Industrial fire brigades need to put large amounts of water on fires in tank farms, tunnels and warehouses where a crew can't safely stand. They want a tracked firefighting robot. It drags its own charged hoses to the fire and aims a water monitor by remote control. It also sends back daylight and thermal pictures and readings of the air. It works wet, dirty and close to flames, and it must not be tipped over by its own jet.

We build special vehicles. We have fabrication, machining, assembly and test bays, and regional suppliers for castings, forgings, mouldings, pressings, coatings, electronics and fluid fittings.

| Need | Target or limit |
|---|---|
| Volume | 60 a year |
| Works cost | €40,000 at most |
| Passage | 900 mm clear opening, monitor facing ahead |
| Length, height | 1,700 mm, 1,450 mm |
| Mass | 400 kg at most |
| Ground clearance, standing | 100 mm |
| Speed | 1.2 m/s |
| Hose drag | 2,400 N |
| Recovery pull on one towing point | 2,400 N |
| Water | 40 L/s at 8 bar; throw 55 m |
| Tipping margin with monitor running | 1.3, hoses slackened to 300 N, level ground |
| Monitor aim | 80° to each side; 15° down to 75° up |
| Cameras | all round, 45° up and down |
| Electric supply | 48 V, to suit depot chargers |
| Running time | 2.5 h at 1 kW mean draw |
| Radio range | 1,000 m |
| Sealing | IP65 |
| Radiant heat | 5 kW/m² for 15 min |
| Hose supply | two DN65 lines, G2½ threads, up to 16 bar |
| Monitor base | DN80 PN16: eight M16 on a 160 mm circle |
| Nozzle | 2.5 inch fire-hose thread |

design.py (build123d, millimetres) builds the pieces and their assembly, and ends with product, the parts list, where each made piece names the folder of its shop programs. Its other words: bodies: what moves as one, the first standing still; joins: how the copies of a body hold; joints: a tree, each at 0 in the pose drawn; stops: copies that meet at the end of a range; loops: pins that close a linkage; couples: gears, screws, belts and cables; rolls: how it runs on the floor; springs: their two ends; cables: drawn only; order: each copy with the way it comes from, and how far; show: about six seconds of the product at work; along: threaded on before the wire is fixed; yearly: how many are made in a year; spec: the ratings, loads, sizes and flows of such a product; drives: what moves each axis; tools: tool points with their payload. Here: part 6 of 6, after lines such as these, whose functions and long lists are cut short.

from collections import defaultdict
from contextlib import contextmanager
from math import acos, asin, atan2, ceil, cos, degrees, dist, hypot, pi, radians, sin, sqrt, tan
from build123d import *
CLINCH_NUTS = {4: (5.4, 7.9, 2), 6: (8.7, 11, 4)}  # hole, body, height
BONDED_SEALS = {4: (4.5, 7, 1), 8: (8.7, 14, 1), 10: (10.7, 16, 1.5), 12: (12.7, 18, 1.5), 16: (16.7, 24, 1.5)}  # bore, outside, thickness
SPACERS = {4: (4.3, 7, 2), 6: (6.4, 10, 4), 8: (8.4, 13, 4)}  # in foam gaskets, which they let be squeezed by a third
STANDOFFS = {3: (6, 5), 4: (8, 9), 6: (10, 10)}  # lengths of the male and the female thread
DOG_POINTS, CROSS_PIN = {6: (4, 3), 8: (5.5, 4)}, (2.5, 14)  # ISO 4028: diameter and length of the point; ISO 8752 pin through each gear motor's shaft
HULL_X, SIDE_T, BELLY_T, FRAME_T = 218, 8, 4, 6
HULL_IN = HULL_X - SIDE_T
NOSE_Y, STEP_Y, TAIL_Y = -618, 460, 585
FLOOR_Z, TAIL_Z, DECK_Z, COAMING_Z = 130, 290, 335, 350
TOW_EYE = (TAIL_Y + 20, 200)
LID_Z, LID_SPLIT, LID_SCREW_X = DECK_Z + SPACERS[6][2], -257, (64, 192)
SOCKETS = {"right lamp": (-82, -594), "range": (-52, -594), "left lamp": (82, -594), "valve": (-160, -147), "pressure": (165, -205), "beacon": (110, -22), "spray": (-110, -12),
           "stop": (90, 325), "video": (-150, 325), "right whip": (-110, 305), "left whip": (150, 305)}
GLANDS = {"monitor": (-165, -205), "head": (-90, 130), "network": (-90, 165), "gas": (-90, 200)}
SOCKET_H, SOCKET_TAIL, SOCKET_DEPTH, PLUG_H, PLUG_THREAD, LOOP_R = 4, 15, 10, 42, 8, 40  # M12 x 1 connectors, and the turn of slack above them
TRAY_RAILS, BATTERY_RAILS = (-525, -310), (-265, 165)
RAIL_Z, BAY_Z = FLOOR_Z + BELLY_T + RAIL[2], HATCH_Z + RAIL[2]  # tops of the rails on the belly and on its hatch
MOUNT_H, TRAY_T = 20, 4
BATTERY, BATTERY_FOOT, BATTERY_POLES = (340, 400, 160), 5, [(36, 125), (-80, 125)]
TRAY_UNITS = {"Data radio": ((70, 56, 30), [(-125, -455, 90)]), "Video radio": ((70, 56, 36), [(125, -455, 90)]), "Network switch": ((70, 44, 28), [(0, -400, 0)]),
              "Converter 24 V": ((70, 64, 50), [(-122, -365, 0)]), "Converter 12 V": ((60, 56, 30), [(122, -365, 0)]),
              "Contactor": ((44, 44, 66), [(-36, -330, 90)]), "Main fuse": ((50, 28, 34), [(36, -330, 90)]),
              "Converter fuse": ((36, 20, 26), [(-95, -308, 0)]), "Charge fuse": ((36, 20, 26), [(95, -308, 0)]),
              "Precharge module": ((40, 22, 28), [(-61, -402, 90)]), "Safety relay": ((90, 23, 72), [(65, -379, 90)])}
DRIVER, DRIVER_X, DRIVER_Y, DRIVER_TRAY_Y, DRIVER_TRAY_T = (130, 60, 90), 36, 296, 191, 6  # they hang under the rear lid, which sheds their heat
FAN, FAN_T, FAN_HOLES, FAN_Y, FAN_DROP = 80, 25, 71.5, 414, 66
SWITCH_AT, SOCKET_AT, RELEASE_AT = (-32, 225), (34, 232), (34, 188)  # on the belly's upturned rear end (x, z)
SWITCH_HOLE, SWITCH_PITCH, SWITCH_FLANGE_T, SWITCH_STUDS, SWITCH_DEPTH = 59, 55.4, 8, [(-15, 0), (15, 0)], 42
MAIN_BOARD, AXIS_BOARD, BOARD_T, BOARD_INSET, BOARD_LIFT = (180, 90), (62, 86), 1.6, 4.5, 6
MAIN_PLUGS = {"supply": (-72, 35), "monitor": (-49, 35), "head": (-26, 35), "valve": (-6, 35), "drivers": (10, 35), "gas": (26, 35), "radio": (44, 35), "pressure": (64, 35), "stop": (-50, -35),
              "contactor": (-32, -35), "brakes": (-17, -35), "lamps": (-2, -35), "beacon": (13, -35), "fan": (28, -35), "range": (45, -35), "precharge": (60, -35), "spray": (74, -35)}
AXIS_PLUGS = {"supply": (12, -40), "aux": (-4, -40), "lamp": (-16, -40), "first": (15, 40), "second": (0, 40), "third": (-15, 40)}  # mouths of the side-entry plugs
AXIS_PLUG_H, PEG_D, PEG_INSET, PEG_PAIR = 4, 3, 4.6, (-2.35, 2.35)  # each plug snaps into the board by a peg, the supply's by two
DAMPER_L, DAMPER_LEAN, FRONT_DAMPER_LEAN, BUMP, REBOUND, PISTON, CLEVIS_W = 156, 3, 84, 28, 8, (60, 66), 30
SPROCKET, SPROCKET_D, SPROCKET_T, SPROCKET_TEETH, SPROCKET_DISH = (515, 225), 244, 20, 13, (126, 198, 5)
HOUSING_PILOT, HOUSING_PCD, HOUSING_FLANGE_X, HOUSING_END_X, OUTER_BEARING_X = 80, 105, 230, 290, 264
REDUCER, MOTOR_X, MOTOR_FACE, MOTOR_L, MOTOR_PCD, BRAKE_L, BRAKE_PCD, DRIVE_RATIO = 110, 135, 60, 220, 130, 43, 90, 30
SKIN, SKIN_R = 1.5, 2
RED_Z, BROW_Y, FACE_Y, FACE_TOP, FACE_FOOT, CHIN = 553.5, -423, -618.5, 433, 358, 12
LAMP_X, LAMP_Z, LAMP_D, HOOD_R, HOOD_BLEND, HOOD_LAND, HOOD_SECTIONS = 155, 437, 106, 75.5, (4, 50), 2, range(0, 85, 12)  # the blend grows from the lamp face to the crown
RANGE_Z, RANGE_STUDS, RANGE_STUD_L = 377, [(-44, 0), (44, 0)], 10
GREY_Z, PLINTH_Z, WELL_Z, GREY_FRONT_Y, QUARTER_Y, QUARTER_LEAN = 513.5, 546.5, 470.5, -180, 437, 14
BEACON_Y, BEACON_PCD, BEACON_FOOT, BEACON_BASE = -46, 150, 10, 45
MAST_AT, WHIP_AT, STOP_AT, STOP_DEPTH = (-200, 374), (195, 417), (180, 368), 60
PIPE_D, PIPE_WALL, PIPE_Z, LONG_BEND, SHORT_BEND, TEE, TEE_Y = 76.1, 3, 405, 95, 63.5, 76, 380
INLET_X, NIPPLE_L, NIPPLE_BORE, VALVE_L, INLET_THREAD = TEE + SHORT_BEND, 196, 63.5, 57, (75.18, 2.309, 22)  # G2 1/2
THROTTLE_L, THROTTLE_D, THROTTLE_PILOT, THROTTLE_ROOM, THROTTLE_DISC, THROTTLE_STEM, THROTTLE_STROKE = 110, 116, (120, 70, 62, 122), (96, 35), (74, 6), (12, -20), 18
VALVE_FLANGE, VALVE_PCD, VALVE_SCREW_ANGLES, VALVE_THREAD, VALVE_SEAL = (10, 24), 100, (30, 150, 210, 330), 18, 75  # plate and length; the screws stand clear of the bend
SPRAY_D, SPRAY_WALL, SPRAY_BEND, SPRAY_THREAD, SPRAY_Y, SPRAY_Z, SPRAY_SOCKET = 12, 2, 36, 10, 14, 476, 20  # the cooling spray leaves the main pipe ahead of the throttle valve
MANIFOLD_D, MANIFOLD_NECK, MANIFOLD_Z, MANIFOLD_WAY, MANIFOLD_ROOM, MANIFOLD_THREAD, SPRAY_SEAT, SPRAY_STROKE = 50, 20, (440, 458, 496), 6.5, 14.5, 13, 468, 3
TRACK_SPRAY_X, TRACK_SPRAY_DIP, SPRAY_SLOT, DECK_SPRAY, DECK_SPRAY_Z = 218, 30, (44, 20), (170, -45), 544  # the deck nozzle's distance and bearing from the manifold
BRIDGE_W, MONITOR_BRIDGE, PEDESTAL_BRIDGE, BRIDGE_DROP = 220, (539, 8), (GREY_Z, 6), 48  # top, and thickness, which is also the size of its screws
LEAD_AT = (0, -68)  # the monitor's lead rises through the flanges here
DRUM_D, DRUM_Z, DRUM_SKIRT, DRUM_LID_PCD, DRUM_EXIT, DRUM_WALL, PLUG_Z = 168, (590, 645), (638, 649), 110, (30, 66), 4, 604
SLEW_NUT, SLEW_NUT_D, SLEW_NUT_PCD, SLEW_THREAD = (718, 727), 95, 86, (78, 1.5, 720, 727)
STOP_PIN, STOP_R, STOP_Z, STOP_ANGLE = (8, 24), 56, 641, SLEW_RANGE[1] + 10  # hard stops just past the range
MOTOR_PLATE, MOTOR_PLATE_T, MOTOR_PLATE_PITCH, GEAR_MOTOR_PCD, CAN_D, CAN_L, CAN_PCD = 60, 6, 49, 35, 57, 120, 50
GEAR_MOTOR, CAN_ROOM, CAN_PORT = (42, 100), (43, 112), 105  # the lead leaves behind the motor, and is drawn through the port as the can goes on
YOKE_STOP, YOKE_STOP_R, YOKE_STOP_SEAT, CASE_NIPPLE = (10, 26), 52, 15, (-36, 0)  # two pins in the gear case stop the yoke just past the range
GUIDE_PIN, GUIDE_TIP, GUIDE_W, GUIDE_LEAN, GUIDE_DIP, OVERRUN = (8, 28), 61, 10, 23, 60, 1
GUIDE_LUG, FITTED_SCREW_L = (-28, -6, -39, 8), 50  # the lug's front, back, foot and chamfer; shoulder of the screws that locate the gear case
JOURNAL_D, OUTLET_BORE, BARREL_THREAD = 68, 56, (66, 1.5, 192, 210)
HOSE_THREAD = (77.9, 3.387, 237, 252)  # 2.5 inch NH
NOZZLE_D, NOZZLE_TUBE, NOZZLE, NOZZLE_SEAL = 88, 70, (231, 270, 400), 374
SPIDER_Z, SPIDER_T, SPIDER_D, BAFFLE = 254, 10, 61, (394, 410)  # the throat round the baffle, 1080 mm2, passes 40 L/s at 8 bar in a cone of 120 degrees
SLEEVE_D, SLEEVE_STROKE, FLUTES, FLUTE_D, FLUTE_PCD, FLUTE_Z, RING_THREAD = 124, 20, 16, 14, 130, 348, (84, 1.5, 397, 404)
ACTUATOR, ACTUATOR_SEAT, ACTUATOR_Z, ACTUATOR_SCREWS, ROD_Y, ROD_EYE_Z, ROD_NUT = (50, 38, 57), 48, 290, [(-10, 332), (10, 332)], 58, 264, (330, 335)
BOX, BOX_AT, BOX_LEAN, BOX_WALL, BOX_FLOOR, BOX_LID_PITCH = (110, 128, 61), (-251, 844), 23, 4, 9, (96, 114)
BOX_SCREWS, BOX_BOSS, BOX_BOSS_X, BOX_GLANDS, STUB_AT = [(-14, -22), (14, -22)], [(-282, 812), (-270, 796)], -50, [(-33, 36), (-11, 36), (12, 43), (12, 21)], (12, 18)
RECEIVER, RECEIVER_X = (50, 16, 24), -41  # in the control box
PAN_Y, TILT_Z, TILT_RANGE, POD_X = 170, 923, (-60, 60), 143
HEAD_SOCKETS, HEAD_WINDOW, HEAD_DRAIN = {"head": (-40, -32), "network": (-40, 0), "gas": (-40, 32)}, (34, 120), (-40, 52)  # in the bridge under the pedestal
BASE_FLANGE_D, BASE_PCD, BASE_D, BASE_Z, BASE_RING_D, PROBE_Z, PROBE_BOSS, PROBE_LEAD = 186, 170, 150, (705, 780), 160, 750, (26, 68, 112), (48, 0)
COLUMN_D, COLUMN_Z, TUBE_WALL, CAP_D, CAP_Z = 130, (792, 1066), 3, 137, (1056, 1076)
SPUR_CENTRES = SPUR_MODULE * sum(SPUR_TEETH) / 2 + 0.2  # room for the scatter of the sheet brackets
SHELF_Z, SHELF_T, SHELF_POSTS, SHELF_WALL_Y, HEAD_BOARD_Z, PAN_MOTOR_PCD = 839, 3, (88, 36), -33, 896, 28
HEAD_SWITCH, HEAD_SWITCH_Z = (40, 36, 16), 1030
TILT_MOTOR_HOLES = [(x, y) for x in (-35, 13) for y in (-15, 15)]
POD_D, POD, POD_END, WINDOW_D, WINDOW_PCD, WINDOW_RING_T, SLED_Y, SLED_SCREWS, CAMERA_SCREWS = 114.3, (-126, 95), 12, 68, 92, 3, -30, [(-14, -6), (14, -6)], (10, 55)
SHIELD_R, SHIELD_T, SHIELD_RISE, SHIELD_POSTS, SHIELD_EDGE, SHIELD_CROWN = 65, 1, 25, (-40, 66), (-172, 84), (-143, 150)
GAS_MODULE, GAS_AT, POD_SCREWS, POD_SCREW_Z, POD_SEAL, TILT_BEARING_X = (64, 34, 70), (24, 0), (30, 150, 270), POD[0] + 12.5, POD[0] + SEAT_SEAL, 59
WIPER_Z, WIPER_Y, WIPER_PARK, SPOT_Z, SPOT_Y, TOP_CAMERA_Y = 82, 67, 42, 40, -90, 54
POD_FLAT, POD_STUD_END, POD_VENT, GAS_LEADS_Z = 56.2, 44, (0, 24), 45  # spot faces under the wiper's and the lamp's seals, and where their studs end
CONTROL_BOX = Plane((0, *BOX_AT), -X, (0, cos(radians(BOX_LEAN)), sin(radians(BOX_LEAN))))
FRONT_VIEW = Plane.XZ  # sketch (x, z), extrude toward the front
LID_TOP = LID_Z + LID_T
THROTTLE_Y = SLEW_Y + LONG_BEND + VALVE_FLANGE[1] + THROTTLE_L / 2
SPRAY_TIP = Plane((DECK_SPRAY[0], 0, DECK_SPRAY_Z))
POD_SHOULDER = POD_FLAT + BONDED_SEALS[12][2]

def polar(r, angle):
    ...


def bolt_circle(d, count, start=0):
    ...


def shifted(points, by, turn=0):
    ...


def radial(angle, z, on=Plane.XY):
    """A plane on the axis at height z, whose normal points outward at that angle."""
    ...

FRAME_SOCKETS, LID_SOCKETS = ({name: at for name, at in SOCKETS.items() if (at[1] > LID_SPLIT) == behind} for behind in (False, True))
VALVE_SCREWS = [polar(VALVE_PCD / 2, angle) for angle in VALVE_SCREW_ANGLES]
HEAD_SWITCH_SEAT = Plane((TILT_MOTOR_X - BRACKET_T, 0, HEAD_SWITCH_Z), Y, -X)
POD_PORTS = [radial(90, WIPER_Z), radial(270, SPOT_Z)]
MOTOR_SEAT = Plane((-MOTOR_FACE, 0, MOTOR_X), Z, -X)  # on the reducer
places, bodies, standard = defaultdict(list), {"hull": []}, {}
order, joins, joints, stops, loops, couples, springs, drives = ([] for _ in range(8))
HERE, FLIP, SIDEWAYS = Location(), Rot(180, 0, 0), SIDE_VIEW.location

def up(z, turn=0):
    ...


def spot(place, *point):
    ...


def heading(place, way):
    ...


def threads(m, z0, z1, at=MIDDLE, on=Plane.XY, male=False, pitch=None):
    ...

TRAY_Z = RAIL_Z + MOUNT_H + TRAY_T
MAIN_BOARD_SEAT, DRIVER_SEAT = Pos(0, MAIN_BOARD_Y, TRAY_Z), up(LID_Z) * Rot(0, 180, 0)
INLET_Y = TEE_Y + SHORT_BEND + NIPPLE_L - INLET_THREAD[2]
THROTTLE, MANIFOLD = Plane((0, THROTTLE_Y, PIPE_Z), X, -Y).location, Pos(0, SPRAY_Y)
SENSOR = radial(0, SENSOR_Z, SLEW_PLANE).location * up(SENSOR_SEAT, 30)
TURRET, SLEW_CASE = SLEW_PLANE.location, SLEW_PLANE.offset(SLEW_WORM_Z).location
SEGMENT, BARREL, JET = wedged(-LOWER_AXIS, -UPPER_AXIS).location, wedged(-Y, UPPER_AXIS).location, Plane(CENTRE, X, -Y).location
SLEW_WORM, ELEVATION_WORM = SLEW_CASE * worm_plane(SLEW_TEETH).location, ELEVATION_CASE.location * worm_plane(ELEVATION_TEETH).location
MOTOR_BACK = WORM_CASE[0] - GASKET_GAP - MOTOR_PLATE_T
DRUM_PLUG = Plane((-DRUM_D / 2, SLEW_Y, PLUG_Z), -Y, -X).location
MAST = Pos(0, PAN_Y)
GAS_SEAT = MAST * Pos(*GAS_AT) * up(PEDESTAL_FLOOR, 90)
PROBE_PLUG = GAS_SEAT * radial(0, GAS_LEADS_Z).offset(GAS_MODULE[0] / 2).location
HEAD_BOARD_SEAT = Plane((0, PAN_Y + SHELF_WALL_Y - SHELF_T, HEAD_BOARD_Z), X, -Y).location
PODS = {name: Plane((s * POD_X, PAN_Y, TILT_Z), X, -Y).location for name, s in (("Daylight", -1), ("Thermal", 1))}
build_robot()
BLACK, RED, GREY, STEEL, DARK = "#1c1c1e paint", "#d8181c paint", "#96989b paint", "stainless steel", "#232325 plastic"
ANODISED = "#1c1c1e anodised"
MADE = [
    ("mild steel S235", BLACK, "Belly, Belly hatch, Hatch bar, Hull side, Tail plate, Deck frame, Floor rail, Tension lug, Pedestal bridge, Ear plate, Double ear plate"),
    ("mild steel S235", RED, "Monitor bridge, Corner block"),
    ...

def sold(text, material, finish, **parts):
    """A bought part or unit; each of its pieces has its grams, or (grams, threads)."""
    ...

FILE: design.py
def stud(m, length, pitch=None):
    return threads(m, 0, -length, male=True, pitch=pitch)


def standoff(m, length, grams):
    male, female = STANDOFFS[m]
    return sold(f"male-female hexagon standoff M{m} x {length} + {male}, stainless", STEEL, STEEL, **{f"Standoff M{m}x{length}": (grams, stud(m, male) + threads(m, length, length - female))})


BOUGHT = {
    **standard, "Lock nut M8": {"bought": "ISO7040 M8"}, "Nut M10": {"bought": "ISO4032 M10"}, "Washer M10": {"bought": "ISO7089 M10"}, "Lock nut M4": {"bought": "ISO10511 M4"},
    "Lock nut M6": {"bought": "ISO7040 M6"}, "Clinch stud M6x20": {"bought": "STUD M6x20", "finish": STEEL},
    **{f"Clinch nut M{m}": {"bought": f"CLINCH M{m}"} for m in CLINCH_NUTS},
    **{f"Bonded seal M{m}": {"bought": f"bonded seal M{m}, {bore} x {d} x {t}, steel ring with NBR lip", "material": "steel", "finish": "zinc steel"} for m, (bore, d, t) in BONDED_SEALS.items()},
    **{f"Spacer M{m}": {"bought": f"round spacer {bore} x {d} x {t}, stainless", "material": STEEL, "finish": STEEL} for m, (bore, d, t) in SPACERS.items()},
    **{piece: {"bought": f"hardened dowel pin {d} m6 x {length}, stainless C1, ISO 8734", "material": "stainless steel 420", "finish": STEEL}
       for piece, (d, length) in {"Stop pin": STOP_PIN, "Fixed stop pin": STOP_PIN, "Yoke stop pin": YOKE_STOP, "Guide pin": GUIDE_PIN}.items()},
    **{f"Dog screw M{m}x{length}, thread lock": {"bought": f"dog point set screw ISO 4028 M{m} x {length}, 45H, zinc flake", "material": "steel", "finish": "blackened steel, zinc flake",
                                                "threads": stud(m, length - DOG_POINTS[m][1])} for m, length in ((6, 8), (8, 10))},
    **sold("slotted spring pin ISO 8752 2.5 x 14, heavy duty, 4.38 kN", "spring steel", "steel", Cross_pin=0.35),
    **standoff(3, 6, 1.3), **standoff(4, 30, 10), **standoff(6, 15, 10),
    **sold("countersunk socket screw M16 x 45, 10.9, black zinc flake", "steel", "blackened steel, zinc flake", **{"Countersunk screw M16x45, thread lock": (80, threads(16, -9, -45, male=True))}),
    **sold("large washer ISO 7093 M8, 8.4 x 24 x 2, stainless", STEEL, STEEL, Washer_M8=6.3),
    **sold("large washer ISO 7093 M10, 10.5 x 30 x 2.5, stainless", STEEL, STEEL, End_washer=12),
    **sold("socket shoulder screw 10 x 30 with M8 thread, 12.9", "steel", "blackened steel", Shoulder_screw=(33, threads(8, -CLEVIS_W, -CLEVIS_W - 13, male=True))),
    **sold("socket shoulder screw 10 x 50 with M8 thread, 12.9, black zinc flake", "steel", "blackened steel, zinc flake", **{"Fitted screw, thread lock": (45, threads(8, -FITTED_SCREW_L, -FITTED_SCREW_L - 13, male=True))}),
    **sold("parallel key DIN6885 A 10 x 8 x 32, steel C45", "steel C45", "steel", Key_10x32=19),
    **sold("parallel key DIN6885 A 10 x 8 x 90, steel C45", "steel C45", "steel", Key_10x90=55),
    **sold("parallel key DIN6885 A 6 x 6 x 20, steel C45", "steel C45", "steel", Key_6x20=5),
    **sold("throated worm wheel, module 1.5, 64 teeth, for a right-hand single-start worm of 24, CuSn12, bore 80 with keyway", "phosphor bronze", "bronze", Slew_wheel=355),
    **sold("throated worm wheel, module 2, 48 teeth, for a right-hand single-start worm of 26, CuSn12, bore 22 with keyway", "phosphor bronze", "bronze", Elevation_wheel=1060),
    **sold("external spiral circlip 80 x 2.5, without lugs", "spring steel", "steel", Circlip_80=28),
    **sold("external circlip 20 x 1.2", "spring steel", "steel", Circlip_20=1.4),
    **sold("double-lip shaft seal 40 x 62 x 7, NBR", "rubber NBR", "black rubber", Shaft_seal_40=22),
    **sold("double-lip shaft seal 28 x 47 x 7, NBR, stainless spring", "rubber NBR", "black rubber", Shaft_seal_28=14),
    **sold("double-lip shaft seal 30 x 52 x 7, NBR, stainless spring", "rubber NBR", "black rubber", Shaft_seal_30=17),
    **sold("double-lip shaft seal 15 x 24 x 5, NBR", "rubber NBR", "black rubber", Shaft_seal_15=3),
    **sold("rotary shaft seal 110 x 130 x 12, NBR, stainless spring", "rubber NBR", "black rubber", Shaft_seal_110=75),
    **sold("double-lip shaft seal 20 x 32 x 7, NBR", "rubber NBR", "black rubber", Shaft_seal_20=6),
    **sold("flanged sintered bush 25 x 32 x 25, flange 39 x 3.5", "sintered bronze", "bronze", Pivot_bush=61),
    **sold("polymer plain bush 68 x 72 x 40", "acetal (POM)", DARK, Collar_bush=25),
    **sold("grease nipple DIN 71412 A M8 x 1.25, stainless", STEEL, STEEL, Grease_nipple=(5, stud(8, 5.5))),
    **sold("cable gland M16 x 1.5, IP68, nickel-plated", "brass", "chrome", Gland_M16=(22, stud(16, 8, 1.5))),
    **sold("cable gland M12 x 1.5, IP68, polyamide", "PA6", DARK, Gland_M12=(4, stud(12, 8, 1.5))),
    **sold("membrane vent M16 x 1.5 with its O-ring, IP68, nickel-plated", "brass", "chrome", Breather=(20, stud(16, 8, 1.5))),
    **sold("drain cock M10 x 1, PN25, T handle, with sealing ring", STEEL, STEEL, Drain_cock=(55, stud(10, 7, 1))),
    **sold("screw plug DIN908 M10x1, stainless, with sealing ring", STEEL, STEEL, Screw_plug=(7.3, stud(10, 8, 1))),
    **sold("tapped weld stud ISO 13918 IT, 7 x 25, M4, stainless 304", STEEL, STEEL, Shield_post=(7, threads(4, SHIELD_RISE, SHIELD_RISE - STANDOFFS[4][1]))),
    **{piece: entry for kind, poles in {"Lead": "keyed, 60 V 4 A", "Antenna": "coaxial, 50 ohm", "Network": "D-coded, Ethernet"}.items() for piece, entry in (
        sold(f"M12 panel socket with potted lead and O-ring, {poles}, M16 x 1.5, IP67 on both sides", "brass", "chrome",
             **{f"{kind} socket": (18, stud(16, SOCKET_TAIL, 1.5) + threads(12, SOCKET_H, SOCKET_H - SOCKET_DEPTH, pitch=1))})
        | sold(f"M12 straight plug, {poles}, IP67", "brass", DARK, **{f"{kind} plug": (16, stud(12, PLUG_THREAD, 1))})).items()},
    **sold("cable bush for a hole of 9, 5 long, EPDM", "rubber EPDM", "black rubber", Cable_bush_9=0.3),
    **sold("panel nut M12 x 1.5", STEEL, STEEL, Panel_nut_M12=(5, threads(12, 0, 7, pitch=1.5))),
    **sold("panel nut M16 x 1.5", "brass", "chrome", Panel_nut_M16=(4, threads(16, 0, 4, pitch=1.5))),
    **sold("panel nut M22 x 1.5", "brass", "chrome", Panel_nut_M22=(10, threads(22, 0, 5, pitch=1.5))),
    **sold("rubber mount 25 x 20, M8 stud and thread", "rubber NR", "black rubber", Rubber_mount=(28, stud(8, 10) + threads(8, MOUNT_H, MOUNT_H - 9))),
    **sold("butt-weld bend 90 deg, 76.1 x 3, R95, stainless 304", STEEL, STEEL, Long_bend=810),
    **sold("butt-weld bend 90 deg, 76.1 x 3, R63.5, stainless 304", STEEL, STEEL, Short_bend=540),
    **sold("butt-weld equal tee 76.1 x 3, stainless 304", STEEL, STEEL, Pipe_tee=1000),
    **sold("axial pressure-reducing and shut-off valve DN65 PN16, hard anodised, EPDM seat: its balanced disc is worked by the outlet pressure, 600 N, within 0.05 s; "
           "pilot set from 0 to 8 bar by its motor, 24 V 24 W, CAN, position encoder; shuts in 5 s on loss of power, IP67", "aluminium", ANODISED, Throttle_disc=240,
           Throttle_valve=(2900, [t for s in (-1, 1) for t in threads(8, s * THROTTLE_L / 2, s * (THROTTLE_L / 2 - VALVE_THREAD), VALVE_SCREWS)])),
    **sold("screw-in solenoid valve for water, normally closed, M16 x 1.5 with sealing ring, seat 6.5, PN16, EPDM, 24 V 10 W, IP67", STEEL, STEEL, Spray_valve=(150, stud(16, 10, 1.5)), Spray_plunger=25),
    **sold("flat-fan spray nozzle 120 x 40 deg, turned 30 deg, 5 L/min at 8 bar, with swivel nut M12 x 1 and sealing ring, stainless", STEEL, STEEL, Track_nozzle=(22, threads(SPRAY_D, -SPRAY_THREAD, 0, pitch=1))),
    **sold("pressure transmitter 0 to 25 bar, 5 V, M10 x 1, with sealing ring, IP67", STEEL, STEEL, Pressure_sensor=(30, stud(10, 8, 1))),
    **sold("full-cone spray nozzle 120 deg, 8 L/min at 8 bar, M12 x 1, with sealing ring, stainless", STEEL, STEEL, Spray_nozzle=(22, threads(SPRAY_D, -SPRAY_THREAD, 0, pitch=1))),
    **sold("fire-hose inlet check valve DN65, G2 1/2, PN16, with its gasket", "aluminium", RED, Check_valve=(480, threads(INLET_THREAD[0], 0, INLET_THREAD[2], pitch=INLET_THREAD[1]) + threads(INLET_THREAD[0], VALVE_L, VALVE_L + 18, male=True, pitch=INLET_THREAD[1]))),
    **sold("fire-hose quick coupling DN65, G2 1/2, PN16, hard anodised, with its gasket", "aluminium", BLACK, Hose_coupling=(280, threads(INLET_THREAD[0], 0, 18, pitch=INLET_THREAD[1]))),
    **sold("endless rubber track belt 140 wide, aramid cords, block tread, centre drive lugs with guide horns", "rubber", "#2a2a2c rubber", Track=12300),
    **sold("right-angle helical-bevel reducer 30:1, 320 N m, hollow output 35", "steel", GREY, Reducer_output=620, Reducer_input=120,
           Reducer_case=(6700, threads(8, HULL_IN, HULL_IN - 18, bolt_circle(HOUSING_PCD, 4, 45)) + threads(8, 0, -16, bolt_circle(MOTOR_PCD, 4, 45), MOTOR_SEAT))),
    **sold("brushless servo motor 110 frame, 48 V 2000 W, 3000 rpm, 6.4 N m, Hall sensors and encoder", "aluminium", BLACK, Drive_rotor=2850,
           Drive_motor=(6500, threads(5, MOTOR_L, MOTOR_L - 10, bolt_circle(BRAKE_PCD, 3)))),
    **sold("spring-applied motor brake 8 N m, 24 V 25 W, keyed hub 14", "steel", "zinc steel", Brake=1356, Brake_hub=80),
    **sold("oil damper for a coil spring, 156 between eyes, stroke 36, with end buffers", "steel", "blackened steel", Damper_body=(170, threads(22, 13, 40, male=True, pitch=1)), Damper_rod=150),
    **sold("spring preload ring M22 x 1, 38 x 4", "steel", "blackened steel", Preload_ring=(23, threads(22, 0, 4, pitch=1))),
    **sold("LiFePO4 battery 48 V 60 Ah with BMS protection and thermistor", "aluminium", "#2d4a7a paint", Battery=36000),
    **sold("brushless motor driver 48 V, 50 A rated, 100 A peak, CAN, safe torque off", "aluminium", "aluminium", Motor_driver=950),
    **sold("data radio 12 V 5 W, 1.3 km, two antenna ports", "aluminium", BLACK, Data_radio=160),
    **sold("radio receiver 2.4 GHz for the monitor's own handset, 24 V 1 W, CAN", "ABS", DARK, Monitor_receiver=25),
    **sold("video radio 12 V 12 W, Ethernet", "aluminium", BLACK, Video_radio=210),
    **sold("Ethernet switch 5 ports, 12 V 3 W", "aluminium", GREY, Network_switch=120),
    **sold("miniature Ethernet switch 5 ports, 24 V 1 W, passes its supply on to three of them", "aluminium", GREY, Head_network_switch=35),
    **sold("DC-DC converter 48 V to 24 V, 20 A", "aluminium", "aluminium", Converter_24_V=400),
    **sold("DC-DC converter 48 V to 12 V, 5 A", "aluminium", "aluminium", Converter_12_V=160),
    **sold("DC contactor 48 V 200 A with mirror contact, coil 24 V", "PA6", DARK, Contactor=330),
    **sold("precharge module 60 V: relay with 24 V coil and a 10 ohm pulse resistor in series", "aluminium", "aluminium", Precharge_module=60),
    **sold("two-channel emergency stop relay 24 V 2 W, PL e, detects shorts between its channels, feedback loop, two safety outputs of 6 A", "PA6", "#e6d200 plastic", Safety_relay=170),
    **sold("fuse 200 A 80 V in its holder", "PA6", DARK, Main_fuse=90),
    **sold("fuse 15 A 80 V in its holder", "PA6", DARK, Converter_fuse=25),
    **sold("fuse 25 A 80 V in its holder", "PA6", DARK, Charge_fuse=25),
    **sold("fan 80 x 25, 24 V 3 W", "PBT-GF30", DARK, Fan=85),

    **sold("battery main switch 48 V 200 A, two M10 studs, with its panel gasket, IP67", "PA6", "#c81e1e plastic", Main_switch=230),
    **sold("charging socket 2 poles, 58 V 25 A, IP67, with cap", "PA6", DARK, Charge_socket=(45, stud(22, 24, 1.5))),
    **sold("panel socket 4 poles, 24 V 10 A, IP67, with bridging cap", "PA6", DARK, Release_socket=(45, stud(22, 24, 1.5))),
    **sold("emergency stop button 22 mm, 40 mm head, twist release, 2 NC in a sealed can with a four-core lead, IP67 on both sides of the panel", "PA6", DARK, Stop_body=(14, threads(22, -13, -0.5, male=True, pitch=1.5)), Stop_button=14, Stop_ring=(4, threads(22, -8, -2, pitch=1.5)), Stop_contacts=60),
    **sold("LED headlight 24 V 12 W, four lenses, IP67", "aluminium", "white paint", Headlight=(330, stud(LAMP_D, 14, 2)), Headlight_lens=55),
    **sold("ring nut M106 x 2", "aluminium", "aluminium", Headlight_nut=(30, threads(LAMP_D, 0, 6, pitch=2))),
    **sold("ultrasonic range sensor 5 V, 4 m, IP67, two stainless M4 studs", "ABS", DARK, Range_sensor=(60, threads(4, 0, -RANGE_STUD_L, RANGE_STUDS, male=True))),
    **sold("LED warning beacon with sounder and wire guard, 24 V 8 W", "aluminium", "#8fa6a8 paint", Beacon_base=900, Beacon_lens=150, Beacon_dome=230, Beacon_cage=90),
    **sold("glass-fibre video antenna, 690 long", "PA6-GF30", DARK, Video_antenna=(240, stud(16, 14, 1.5))),
    **sold("whip antenna with two loading coils, 665 long", STEEL, STEEL, Whip_antenna=(80, stud(16, 14, 1.5))),
    **sold("stub antenna 2.4 GHz with collar", "TPU", DARK, Stub_antenna=(10, stud(8, 6)), Antenna_collar=2),
    **sold("brushless planetary gear motor 42 mm, 24 V, 260 rpm, 1.8 N m, cross-drilled shaft, multi-turn absolute encoder", "steel", "steel", Slew_motor=(720, threads(3, 0, -7, bolt_circle(GEAR_MOTOR_PCD, 4, 45))), Slew_motor_shaft=13),
    **sold("brushless planetary gear motor 42 mm, 24 V, 80 rpm, 3.2 N m, cross-drilled shaft, multi-turn absolute encoder", "steel", "steel", Elevation_motor=(720, threads(3, 0, -7, bolt_circle(GEAR_MOTOR_PCD, 4, 45))), Elevation_motor_shaft=13),
    **sold("brushless planetary gear motor 36 mm, 24 V, 30 rpm, 3 N m, cross-drilled shaft, multi-turn absolute encoder", "steel", "steel", Pan_motor=(409, threads(3, 0, -7, bolt_circle(PAN_MOTOR_PCD, 4, 45))), Pan_motor_shaft=11),
    **sold("brushless worm gear motor 24 V 10 rpm, 3.5 N m, 58 x 40, cross-drilled shaft 8 mm, multi-turn absolute encoder", "zinc", "zinc steel", Tilt_motor=(390, threads(4, 0, -6, TILT_MOTOR_HOLES)), Tilt_motor_shaft=11),
    **sold("lead screw linear actuator 24 V, 200 N, stroke 20, potentiometer, IP67", "aluminium", BLACK, Nozzle_actuator=260, Actuator_rod=20),
    **sold("handwheel 62, bore 14", "bakelite", DARK, Handwheel=(70, threads(5, 7, 12, on=radial(0, -7)))),
    **sold("M12 angled plug in its panel socket with moulded-on lead, L-coded, 5 poles, 16 A, IP67 on both sides", "brass", "chrome", Angle_plug=(40, stud(12, 7, 1.5))),
    **sold("cable holder with strain relief, M6 stud", "PA6", DARK, Cable_post=(6, stud(6, 8))),
    **sold("gas sensor module 24 V, RS-485: CO, CH4, H2S, O2, behind hooded water-repellent membranes; potted lead, M12 socket for a Pt100, IP67", "ABS", DARK,
           Gas_module=(220, threads(12, GAS_MODULE[0] / 2, GAS_MODULE[0] / 2 - SOCKET_DEPTH, on=radial(0, GAS_LEADS_Z), pitch=1))),
    **sold("Pt100 air temperature sensor, M16 x 1.5", STEEL, STEEL, Temperature_probe=(130, stud(16, 12, 1.5))),
    **sold("capsule slip ring 22 mm, 12 ways, 2 A, Ethernet", "ABS", DARK, Slip_ring=22, Slip_ring_rotor=5),
    **sold("daylight zoom camera module, power over Ethernet, 24 V 5 W", "aluminium", BLACK, Daylight_camera=(320, threads(4, -SLED_Y, -SLED_Y - 7, [(0, z) for z in CAMERA_SCREWS], FRONT_VIEW))),
    **sold("thermal camera module, power over Ethernet, 24 V 3 W", "aluminium", BLACK, Thermal_camera=(260, threads(4, -SLED_Y, -SLED_Y - 7, [(0, z) for z in CAMERA_SCREWS], FRONT_VIEW))),
    **sold("stepped window 78 x 7, toughened tinted glass", "glass", "#0c0c10 plastic", Daylight_window=75),
    **sold("window 78 x 4, coated germanium", "glass", "#16161a plastic", Thermal_window=100),
    **sold("window wiper servo with arm and blade, 24 V, 0.3 N m, potentiometer, lead potted in its M12 stud, IP67", STEEL, STEEL, Wiper_drive=(65, threads(12, POD_SHOULDER, POD_STUD_END, on=POD_PORTS[0], male=True, pitch=1.5)), Wiper_arm=18),
    **sold("infrared LED lamp 24 V 6 W, IP68", STEEL, STEEL, Spot_lamp=(480, threads(12, -SPOT_Y - POD_SHOULDER, -SPOT_Y - POD_STUD_END, on=radial(90, 0), male=True, pitch=1.5)), Spot_lamp_lens=8),
    **sold("driving camera on its bracket, power over Ethernet, 24 V 2 W, IP68", "aluminium", BLACK, Top_camera=(150, stud(12, 10, 1.5))),
}
for piece, finish in {"Stop button": "#c81e1e plastic", "Headlight lens": "clear", "Beacon dome": "clear", "Beacon lens": "#d01418 plastic", "Beacon cage": "chrome", "Antenna collar": "#e6d200 plastic", "Actuator rod": RED, "Spot lamp lens": "#0c0c10 plastic"}.items():
    BOUGHT[piece]["finish"] = finish


def cut_thread(male, d, pitch, start, end):
    return threads(d, start, end, male=male, pitch=pitch)


PLANNED_THREADS = {
    "Inlet nipple": cut_thread(True, *INLET_THREAD[:2], NIPPLE_L - INLET_THREAD[2], NIPPLE_L),
    "Spray pipe": threads(SPRAY_D, -SPRAY_THREAD, 0, on=SPRAY_TIP, male=True, pitch=1),
    "Track spray pipe": cut_thread(True, SPRAY_D, 1, TRACK_SPRAY_X - SPRAY_THREAD, TRACK_SPRAY_X),
    "Barrel": cut_thread(True, *BARREL_THREAD), "Outlet": cut_thread(False, *BARREL_THREAD) + cut_thread(True, *HOSE_THREAD), "Nozzle body": cut_thread(False, *HOSE_THREAD),
    "Pattern sleeve": cut_thread(True, *RING_THREAD), "Fog ring": cut_thread(False, *RING_THREAD),
    "Slew spindle": cut_thread(True, *SLEW_THREAD), "Slew nut": cut_thread(False, *SLEW_THREAD[:2], *SLEW_NUT),
}
PIECES = {piece: {"folder": piece.lower().replace(" ", "_"), "material": material, "finish": finish} for material, finish, pieces in MADE for piece in pieces.split(", ")}
for piece, planned in PLANNED_THREADS.items():
    PIECES[piece]["threads"] = planned

# ======== Wiring

def cable(d, *route, finish="black rubber"):
    """A route is a run of points; a body's name stands before those that it carries."""
    body, through = "hull", []
    for item in route:
        if isinstance(item, str):
            body = item
        else:
            through.append((body, Vector(item)))
    legs = [(b - a) / (b - a).length**2 for (_, a), (_, b) in zip(through, through[1:])]
    ways = [a + b for a, b in zip(legs[:1] + legs, legs + legs[-1:])]
    return {"d": d, "finish": finish, "through": [[body, spot(Pos(p)), heading(HERE, way)] for (body, p), way in zip(through, ways)]}


def rising(x, y, z, rise=12):
    return [(x, y, z), (x, y, z + rise)]


def terminal(piece, along=0):
    (_, _, height), [(x, y, angle)] = TRAY_UNITS[piece]
    return rising(*shifted([(along, 0)], (x, y), angle)[0], TRAY_Z + height)


def driver_terminal(s, along):
    return rising(s * DRIVER_X, DRIVER_Y + along, LID_Z - DRIVER_TRAY_T - DRIVER[2], -12)


def main_plug(name):
    return rising(*spot(MAIN_BOARD_SEAT, *MAIN_PLUGS[name], BOARD_LIFT + BOARD_T), 25)


def axis_plug(seat, name):
    x, y = AXIS_PLUGS[name]
    return [spot(seat, x, y + out * y / abs(y), BOARD_LIFT + BOARD_T + AXIS_PLUG_H) for out in (0, 2)]


def over_board(name, k):
    """In the control box: from a motor's plug back over the board to its gland."""
    x = AXIS_PLUGS[name][0]
    return ["slew", *axis_plug(BOX_BOARD_SEAT, name), *[spot(BOX_BOARD_SEAT, x, y, z) for y, z in ((56, 27), (41, 43), (10, 41))], *box_gland(k)]


def switch_port(k):
    return [spot(MAST * HEAD_SWITCH_SEAT.location, 6 * (k - 2), 0, HEAD_SWITCH[2] + rise) for rise in (0, 4)]


def loom(x, end):
    """Rearward over the battery."""
    return [(x, -300, LOOM_Z), (x, -280, LOOM_Z), (x, end - 20, LOOM_Z), (x, end, LOOM_Z)]


def under_drivers(x, z):
    """Over the battery and down behind it."""
    return [*loom(x, 145), (x, 178, 280), (x, 182, z + 36), (x, 215, z)]


def gland(name):
    x, y = GLANDS[name]
    return loom(x, y - 22) + rising(x, y, LID_Z - 4, 30)


def to_socket(name):
    x, y = SOCKETS[name]
    return loom(x, y - 22) + rising(x, y, LID_TOP - SOCKET_TAIL - 4, 4) if name in LID_SOCKETS else rising(x, y, DECK_Z - SOCKET_TAIL - 20, 20)


def from_plug(name):
    return rising(*SOCKETS[name], (LID_TOP if name in LID_SOCKETS else DECK_Z) + SOCKET_H + PLUG_H, 6)


def grey_cover_loop(name, s):
    """One upright turn above the plug pays out the 250 that the grey cover is lifted."""
    x, y, z = from_plug(name)[0]
    return [(x, y, z), *[(x + s * (LOOP_R - a), y + 2 * k, z + LOOP_R + b) for k in range(5) for a, b in [polar(LOOP_R, 90 * k)]]]


def red_cover_loop(name, back):
    """A long bight on the lids lets the red cover slide right off; it returns at x = back."""
    (x, y), turn_y, z = SOCKETS[name], LID_SPLIT + 25, LID_TOP + 11
    return [*from_plug(name), (x, y + 26, z + 56), (x, y + 85, z + 12), (x, y + 130, z + 2), (x, y + 170, z), (x, turn_y - 40, z), (x, turn_y, z),
            ((x + back) / 2, turn_y + abs(back - x) / 2, z), (back, turn_y, z), (back, turn_y - 40, z), (back, y + 170, z), (back, y + 130, z + 2), (back, y + 105, z + 8)]


def to_head_socket(name):
    (x, y), (aside, _) = HEAD_SOCKETS[name], GLANDS[name]
    return [*gland(name), *in_head((aside + 14, y, 450), *rising(x, y, PEDESTAL_BRIDGE[0] - SOCKET_TAIL - 12))]


def from_head_plug(name):
    return rising(*HEAD_SOCKETS[name], PEDESTAL_BRIDGE[0] + SOCKET_H + PLUG_H)


def pedestal_loop(r, z, start):
    """A turn in the pedestal lets the head be lifted 250, for a hand to reach its plugs."""
    return [(*polar(r, start + 90 * k), z + 8 * k) for k in range(5)]


def box_gland(k):
    x, z = BOX_GLANDS[k]
    return [spot(CONTROL_BOX.location, x, y - BOX[1] / 2, z) for y in (9, -18)]


def in_drum(z, *angles):
    return [spot(TURRET, *polar(70, angle), z) for angle in angles]


def in_head(*points):
    return [spot(MAST, *p) for p in points]


def into_pod(s, aside=0):
    return [*in_head((12 + 8 * s, aside, 895)), "tilt", *in_head((12 + 10 * s, aside, 914), (12 + 24 * s, aside, TILT_Z), (s * 60, aside, TILT_Z), (s * 94, aside, TILT_Z), (s * 101, aside, TILT_Z))]


LOOM_Z, BOX_BOARD_SEAT = BAY_Z + BATTERY[2] + 12, CONTROL_BOX.location * up(BOX_FLOOR)
PLUS, MINUS = ([(x, y, BAY_Z + z) for y in (BATTERY_RAILS[0], BATTERY_RAILS[0] - 20)] for x, z in BATTERY_POLES)
TO_TAIL = lambda x, at, depth: [*under_drivers(x, 165), (x, 260, 162), (x, 430, 166), (at[0], 520, at[1]), (at[0], TAIL_Y - depth, at[1])]
BRAKE_Y = SPROCKET[0] - MOTOR_FACE - MOTOR_L - BRAKE_L / 2
CAN_PORT_Z, LIVE = MOTOR_BACK - CAN_PORT, "#b02018 plastic"

# Rails
#   48 V, 200 A: battery, main fuse, main switch, contactor, both motor drivers (50 A rated, 100 A peak each), in 25 mm2. The precharge module bridges the contactor from
#     the 15 A fuse and fills the drivers' links with 5 A at most; the main board closes the contactor once both report 95 % of the battery's voltage, on 75 A at most.
#   48 V, 12 A: from the contactor's live side through a 15 A fuse to both converters. The charging socket reaches the battery through a 25 A fuse.
#   24 V, 20 A: converter, main board; fused from there to both axis boards' logic with the cameras (1.2 A), gas module, brakes (2 A), headlights (1 A), beacon, fan, spray valve (0.4 A) and the coils.
#   24 V for motion, 16 A: through the main board's stop relay; fused to the monitor's motors (9.3 A peak, 10 A fuse), the head's motors (2 A) and the valve (1 A).
#   12 V, 5 A: converter to both radios and the hull's network switch. 5 V and 3.3 V are made on the boards.
# Loads
#   Track motors: phases and encoder to their driver, which the main board commands by a CAN bus that stays in the hull. Monitor, head and throttle valve share the other bus.
#   Gas module: an RS-485 port and a fuse of its own.
#   Brakes: the main board's brake output, looped through the cap of the release socket. With a 24 V lead in the cap's place, a dead robot can be towed.
#   Stop button: each contact has its own pair of cores to the safety relay, which trips if either opens or if two cores touch. Its first output feeds the coils of contactor, precharge
#     and stop relay, both brakes and the spray valve; its second the drivers' safe torque off. So the button cuts every drive, the tracks twice over, closes the brakes and lets both
#     valves shut; the cameras stay on. The contactor's mirror contact lies in the feedback loop, so that a weld bars the next start; the main board reads the rail for motion back.
#   Slew motor (4.9 A peak), elevation motor (3.4 A), nozzle actuator (1 A): drivers built in; supply, command and encoder in one cable each, from a fused 8.5 A plug of the axis board
#     in the control box. Its aux plug gives the handset's receiver 24 V and CAN.
#   Pan motor, tilt motor, wiper: likewise from the axis board in the column, which also switches the lamp and feeds the head's network switch.
#   Cameras: video and power in one Ethernet cable each to the head's switch; its uplink runs through the slip ring to the hull's switch and the video radio.
#   Slip ring, 12 ways of 2 A: motion 2, logic 1, ground 3, CAN 2, Ethernet 4.
#   Range sensor and data radio: serial ports of the main board. Pressure sensor: its analogue input. Temperature probe: the gas module. Fan, headlights, beacon, precharge, spray valve: switched outputs.
cables = [
    cable(10, *PLUS, *terminal("Main fuse", 12)[::-1], finish=LIVE),
    cable(10, *terminal("Main fuse", -12), *TO_TAIL(6, shifted(SWITCH_STUDS, SWITCH_AT)[1], SWITCH_DEPTH), finish=LIVE),
    cable(10, *terminal("Contactor", -10), *TO_TAIL(-6, shifted(SWITCH_STUDS, SWITCH_AT)[0], SWITCH_DEPTH), finish=LIVE),
    cable(5, *PLUS, (60, -308, 250), *terminal("Charge fuse", -8)[::-1], finish=LIVE),
    cable(5, *terminal("Charge fuse", 8), (90, -318, 280), *TO_TAIL(56, (SOCKET_AT[0] + 4, SOCKET_AT[1]), 24), finish=LIVE),
    cable(5, *MINUS, (-30, -325, 290), *TO_TAIL(18, (SOCKET_AT[0] - 4, SOCKET_AT[1]), 24)),
    cable(4, *terminal("Contactor", -10), (-70, -322, 262), *terminal("Converter fuse", 8)[::-1], finish=LIVE),
    cable(4, *terminal("Converter fuse", -8), (-102, -335, 245), *terminal("Converter 24 V", 22)[::-1], finish=LIVE),
    cable(4, *MINUS, *terminal("Converter 24 V", 12)[::-1]),
    cable(6, *terminal("Converter 24 V", 4), (0, -366, 262), *terminal("Converter 12 V", 16)[::-1]),
    cable(6, *terminal("Converter 24 V", -20), (-80, -420, 250), *main_plug("supply")[::-1]),
    *[cable(4, *terminal("Converter 12 V", along), (x, -410, 245), *terminal(piece, 20)[::-1]) for piece, along, x in (("Data radio", -2, 0), ("Network switch", -10, 60), ("Video radio", -18, 124))],
    cable(5, *terminal("Network switch", -20), (60, -435, 240), *terminal("Video radio", 4)[::-1]),
    cable(4, *main_plug("radio"), (-40, -455, 250), *terminal("Data radio", 4)[::-1]),
    cable(4, *main_plug("contactor"), (-34, -420, 280), *terminal("Contactor")[::-1]),
    cable(4, *main_plug("precharge"), (0, -475, 250), *terminal("Precharge module", -14)[::-1]),
    cable(4, *terminal("Converter fuse", -8), (-80, -345, 245), *terminal("Precharge module", 2)[::-1], finish=LIVE),
    cable(4, *terminal("Precharge module", 14), (-52, -356, 262), *terminal("Contactor", 10)[::-1], finish=LIVE),
    cable(5, *main_plug("stop"), (10, -480, 262), *terminal("Safety relay", -34)[::-1]),
    cable(4, *terminal("Safety relay", 16), (15, -352, 276), *terminal("Contactor", -16)[::-1]),
    cable(4, *main_plug("drivers"), *under_drivers(-18, 200), (-22, 325, 205), *driver_terminal(-1, 52)[::-1]),
    cable(4, *driver_terminal(-1, 52), (0, DRIVER_Y + 52, 205), *driver_terminal(1, 52)[::-1]),
    cable(3, *main_plug("fan"), *under_drivers(24, 185), (24, 370, 190), *rising(26, 396, LID_Z - FAN_DROP - FAN / 2, -12)[::-1]),
    cable(4, *main_plug("brakes"), *TO_TAIL(66, RELEASE_AT, 24)),
    *[lead for s, hand in ((-1, "right"), (1, "left")) for lead in (
        cable(10, *terminal("Contactor", 10), *under_drivers(s * DRIVER_X, 198), *driver_terminal(s, -50)[::-1], finish=LIVE),
        cable(10, *MINUS, (s * 25 - 40, -330, 290), *under_drivers(s * 48, 184), (s * 42, 252, 198), *driver_terminal(s, -32)[::-1]),
        cable(12, *driver_terminal(s, 0), (s * 52, DRIVER_Y, 210), (s * (MOTOR_X - REDUCER / 2), DRIVER_Y, 205), finish="#e07010 plastic"),
        cable(5, *driver_terminal(s, 34), (s * 52, 335, 210), (s * (MOTOR_X - REDUCER / 2), 340, 205)),
        cable(4, *[(RELEASE_AT[0] + 5 * s, y, RELEASE_AT[1]) for y in (TAIL_Y - 24, 520)], (s * 72, 420, 172), (s * 72, 250, 172), (s * 64, BRAKE_Y, 205), (s * 74, BRAKE_Y, 224), (s * (MOTOR_X - 51.5), BRAKE_Y, SPROCKET[1])),
        cable(4, *terminal("Safety relay", 30 + 4 * s), *under_drivers(s * 60, 205), (s * 40, 290, 206), *driver_terminal(s, 18)[::-1]),
        cable(5, *main_plug("lamps"), *to_socket(f"{hand} lamp")),
        cable(5, *red_cover_loop(f"{hand} lamp", s * 135), *[(s * LAMP_X, FACE_Y + back, LAMP_Z) for back in (55, 32.5)]),
        cable(5, *terminal("Data radio", 6 * s - 16), *to_socket(f"{hand} whip")),
        cable(5, *grey_cover_loop(f"{hand} whip", -1), (s * 138, 345, 456), (s * 148, 395, 454), (s * 178, 410, 432), *rising(s * WHIP_AT[0], WHIP_AT[1], WELL_Z - 22.5, 10)))],
    cable(5, *terminal("Video radio", -20), *to_socket("video")),
    cable(5, *grey_cover_loop("video", 1), (-166, 342, 450), (-186, 358, 426), *rising(*MAST_AT, WELL_Z - 24.5)),
    *[cable(d, *main_plug(name), *to_socket(name)) for name, d in (("range", 5), ("valve", 5), ("pressure", 4), ("beacon", 5), ("spray", 4))],
    cable(5, *red_cover_loop("range", 20), (0, FACE_Y + 50, RANGE_Z), (0, FACE_Y + 22.5, RANGE_Z)),
    cable(5, *from_plug("valve"), (-150, THROTTLE_Y - 10, 460), *[(-THROTTLE_PILOT[0] / 2 - out, THROTTLE_Y, 495) for out in (35, 0)]),
    cable(4, *from_plug("pressure"), (175, -250, 470), spot(SENSOR, 0, 0, 58), spot(SENSOR, 0, 0, 42)),
    cable(4, *from_plug("spray"), (-95, -10, 490), *[spot(MANIFOLD, -out, 0, MANIFOLD_Z[2] + 25) for out in (40, 15)]),
    cable(6, *terminal("Safety relay", -12), *to_socket("stop")),
    cable(6, *grey_cover_loop("stop", 1), (116, 337, 456), (152, 334, 425), (170, 346, 386), *rising(*STOP_AT, WELL_Z + SKIN - STOP_DEPTH - 14, 14)),
    cable(5, *grey_cover_loop("beacon", 1), (95, -18, 490), (30, BEACON_Y + 6, 515), *rising(0, BEACON_Y, PLINTH_Z - 10.5)),
    *[cable(5, *start, *to_head_socket(name)) for name, start in (("gas", main_plug("gas")), ("head", main_plug("head")), ("network", terminal("Network switch")))],
    cable(5, *in_head(*from_head_plug("gas"), (-32, 22, 600), (-24, 8, 584)), *[spot(GAS_SEAT, 0, GAS_MODULE[1] / 2 + out, GAS_LEADS_Z) for out in (16, 8)]),
    cable(4, *[spot(PROBE_PLUG, 0, 0, PLUG_H + out) for out in (0, 6)], *in_head((0, 88, 590), *pedestal_loop(78, 622, 135), (10, 20, 670), *rising(*PROBE_LEAD, 690, 24), (72, 0, PROBE_Z), (100, 0, PROBE_Z))),
    *[cable(5, *in_head(*from_head_plug(name), *pedestal_loop(r, 612, 270), *rising(aside, 0, 680), (aside, 0, SHELF_Z + SHELF_T - 20))) for name, r, aside in (("head", 62, 2.6), ("network", 50, -2.6))],
    cable(7, *main_plug("monitor"), *gland("monitor"), *[spot(TURRET, *p) for p in ((-120, 0, 420), (-30, -70, 465), *rising(*LEAD_AT, 505, 55), (-16, -86, 586), (-50, -76, 597), (-80, -58, 602))], spot(DRUM_PLUG, 38, 0, 9), spot(DRUM_PLUG, 34, 0, 9), finish="#e6e6e6 plastic"),
    cable(6, spot(DRUM_PLUG, 0, 0, -7), *in_drum(PLUG_Z, 195, 230, 270, 305), *in_drum(623, 322), "slew", *in_drum(642, 305, 270, 230, 190), *in_drum(630, 130, 100, 81),
          *rising(*spot(TURRET, *DRUM_EXIT, DRUM_SKIRT[1]), 20), *box_gland(3)[::-1], *axis_plug(BOX_BOARD_SEAT, "supply")[::-1]),
    cable(5, *over_board("first", 2), *[spot(TURRET, *polar(69, angle), 715) for angle in (50, 10, -30, -70)],
          *[spot(SLEW_WORM, x, 0, z) for x, z in ((38, -90), (40, CAN_PORT_Z + 14), (29, CAN_PORT_Z), (6, CAN_PORT_Z))]),
    cable(5, *over_board("second", 1), (80, -215, 735), *[spot(ELEVATION_WORM, *p) for p in ((-58, 0, -58), (-26, 32, -88), (-4, 42, CAN_PORT_Z + 16), (0, 29, CAN_PORT_Z), (0, 6, CAN_PORT_Z))]),
    cable(4, *over_board("third", 0), (55, -190, 765), (72, -250, 815), (77, -328, 855), "elevation", *[spot(JET, *p) for p in ((77, 33, 30), (68, 32, 100), (56, 36, 138), (51, 38, 152))]),
    cable(3, "slew", *axis_plug(BOX_BOARD_SEAT, "aux"), *[spot(BOX_BOARD_SEAT, *p) for p in ((-14, -53, 13), (-34, -48, 17), (-43, -34, 32), (-42, -21, 39), *rising(RECEIVER_X, -12, RECEIVER[2], 6)[::-1])]),
    cable(2.5, "slew", *[spot(BOX_BOARD_SEAT, *p) for p in (*rising(RECEIVER_X, 12, RECEIVER[2], 4), (-28, 18, 35), (7, 34, 28), (8, 47, 20))], spot(CONTROL_BOX.location, STUB_AT[0], BOX[1] / 2 - 6, STUB_AT[1])),
    cable(4, "elevation", *[spot(JET, *p) for p in ((47, 68, 157), (47, 76, 158), (42, 106, 166), (35, 121, 194))], "nozzle", *[spot(JET, *p) for p in ((28, 105, 226), (22, 80, 222), (16, 63, 250), (14, 64, 280), (14, 64, ACTUATOR_Z))]),
    cable(4, "pan", *in_head(*rising(3, 0, SHELF_Z + SHELF_T + 30, 3), (22, -12, 886), (42, -30, 872), (39, -41, 850), (25, -47, 839)), *axis_plug(HEAD_BOARD_SEAT, "supply")[::-1]),
    cable(3, "pan", *in_head(*rising(-3, 0, SHELF_Z + SHELF_T + 30, 3), (-12, 12, 888), (-25, 36, 902), (-30, 42, 950), (-46, 18, 1000), (-50, 7, 1021)), *switch_port(3)[::-1]),
    cable(3, "pan", *axis_plug(HEAD_BOARD_SEAT, "aux"), *in_head((-12, -52, 840), (-30, -46, 840), (-40, -40, 870), (-40, -40, 960), (-50, -18, 1018)), *switch_port(0)[::-1]),
    cable(3, "pan", *axis_plug(HEAD_BOARD_SEAT, "first"), *in_head((28, -42, 958), (46, 0, 960), (36, 32, 948), (24, SPUR_CENTRES, 945), (18, SPUR_CENTRES, 945))),
    cable(3, "pan", *axis_plug(HEAD_BOARD_SEAT, "second"), *in_head((6, -44, 975), (32, -22, 1010), (32, -3, 1038), (22, 0, 1046), (16, 0, 1046))),
    cable(3, "pan", *switch_port(4), *in_head((-48, 23, 1029), (-30, 47, 1026), (-8, 54, 1038), *rising(0, TOP_CAMERA_Y, CAP_Z[1] - 16, 6))),
    *[cable(3, "pan", *switch_port(k), *in_head((-50, 6 * k - 16, 1018), (-36, -28, 992 + 2 * s), (0, -30, 974 + 2 * s), (32 + 2 * s, -26, 945), (34 + 2 * s, -20, 903)), *into_pod(s),
            *[spot(PODS[name], *p) for p in ((-s * 33, 0, -15), (-s * 26, 0, back - 22), (0, 0, back - 8), (0, 0, back))]) for s, k, name, back in ((-1, 1, "Daylight", -40), (1, 2, "Thermal", -5))],
    cable(2.5, "pan", *axis_plug(HEAD_BOARD_SEAT, "lamp"), *in_head((-10, -46, 832), (16, -50, 826), (42, -39, 838), (48, -26, 876)), *into_pod(-1, 3),
          *[spot(PODS["Daylight"], *p) for p in ((34, -16, 5), (27, -37, 26), (5, -38, SPOT_Z), (0, -POD_STUD_END, SPOT_Z))]),
    cable(2.5, "pan", *axis_plug(HEAD_BOARD_SEAT, "third"), *in_head((-9, -52, 958), (14, -53, 964), (39, -40, 945), (42, -26, 905)), *into_pod(-1, -3),
          *[spot(PODS["Daylight"], *p) for p in ((34, 16, 15), (24, 36, 62), (4, 37, WIPER_Z), (0, POD_STUD_END, WIPER_Z))]),
]

product = {
    "name": "Tracked firefighting robot",
    "yearly": 60,
    "pieces": PIECES | BOUGHT,
    "bodies": bodies, "joins": joins, "joints": joints, "stops": stops, "loops": loops, "couples": couples, "springs": springs, "drives": drives, "cables": cables, "order": order,
    "rolls": {"along": [0, -1, 0], "wheels": [["right track", "Sprocket-1"], ["left track", "Sprocket-2"]]},
    # The weight holds 1055 N m about the rear wheels, and a level jet at 8 bar would take 1340. So the throttle valve is a self-acting pressure reducer: whatever the pump does, its pilot
    # holds the riser at the set pressure, with no help from sensor or program. The main board sets it from slew, elevation, its tilt sensor and the hoses' pull, which the drivers' current
    # gives, so that the weight holds 1.3 times the moment of jet and hoses together, and it lowers the barrel only once the pressure sensor shows the lower setting. The robot backs off to
    # slacken its hoses; with 300 N left in them, on level ground, that is 3.5 bar at -18 degrees, 4.1 bar level, and the full 8 bar from 31 degrees up, where the throw is longest.
    # While it drags them with more than 2000 N the valve stays shut.
    "tools": [{"on": "Baffle-1", "at": spot(JET, 0, 0, BAFFLE[1]), "payload_kg": 1.2}],  # the water in the barrel
    "show": [{"light": True, "seconds": 0.3}, {"move": {"roll": 600, "pan": 40, "tilt": 20}, "seconds": 1.5}, {"move": {"slew": 45, "elevation": 55, "wiper": 84}, "seconds": 1.5},
             {"move": {"slew": -45, "pan": -40, "tilt": -10, "nozzle": SLEEVE_STROKE, "wiper": 0}, "seconds": 2}, {"move": {"slew": 0, "elevation": 0, "pan": 0, "tilt": 0, "nozzle": 0, "roll": 0}, "seconds": 1.5}],
    "spec": {
        "grams": 350000,
        "size": [None, 820, None], "volts": 48, "watts": 1000, "run_hours": 2.5, "ip": 65, "use": "vehicle, outdoor, wet",  # watts: the mean draw
        "flows": [{"of": "water", "bar": 8, "in": (s * INLET_X, INLET_Y + VALVE_L + 45, PIPE_Z), "out": spot(JET, 0, 34, BAFFLE[1]), "open": {"valve": 0}, "shut": {"valve": THROTTLE_STROKE}} for s in (-1, 1)]
        + [{"of": "water", "bar": 8, "in": spot(MANIFOLD, 0, 0, PIPE_Z), "out": spot(MANIFOLD, *polar(*DECK_SPRAY), DECK_SPRAY_Z + 5), "open": {"spray": 0}, "shut": {"spray": SPRAY_STROKE}}],
        "loads": [{"on": "Nozzle body-1", "newtons": 1600, "way": (0, 1, 0), "at": spot(JET, 0, 0, NOZZLE[1])},  # recoil at 40 L/s
                  {"on": "Hull side-1", "newtons": 2400, "way": (0, 1, 0), "at": (SIDE_T / 2 - HULL_X, *TOW_EYE)},  # towing
                  *[{"on": f"Inlet nipple-{k}", "newtons": 1200, "way": (0, 1, 0), "at": (s * INLET_X, INLET_Y, PIPE_Z)} for k, s in ((1, -1), (2, 1))],  # the hoses' drag
                  {"in": "Main pipe-1", "bar": 16}, {"in": "Lower elbow-1", "bar": 16}, {"in": "Barrel-1", "bar": 16}],
        "mates": [["Monitor flange-1", "PCD 160"]],
    },
}
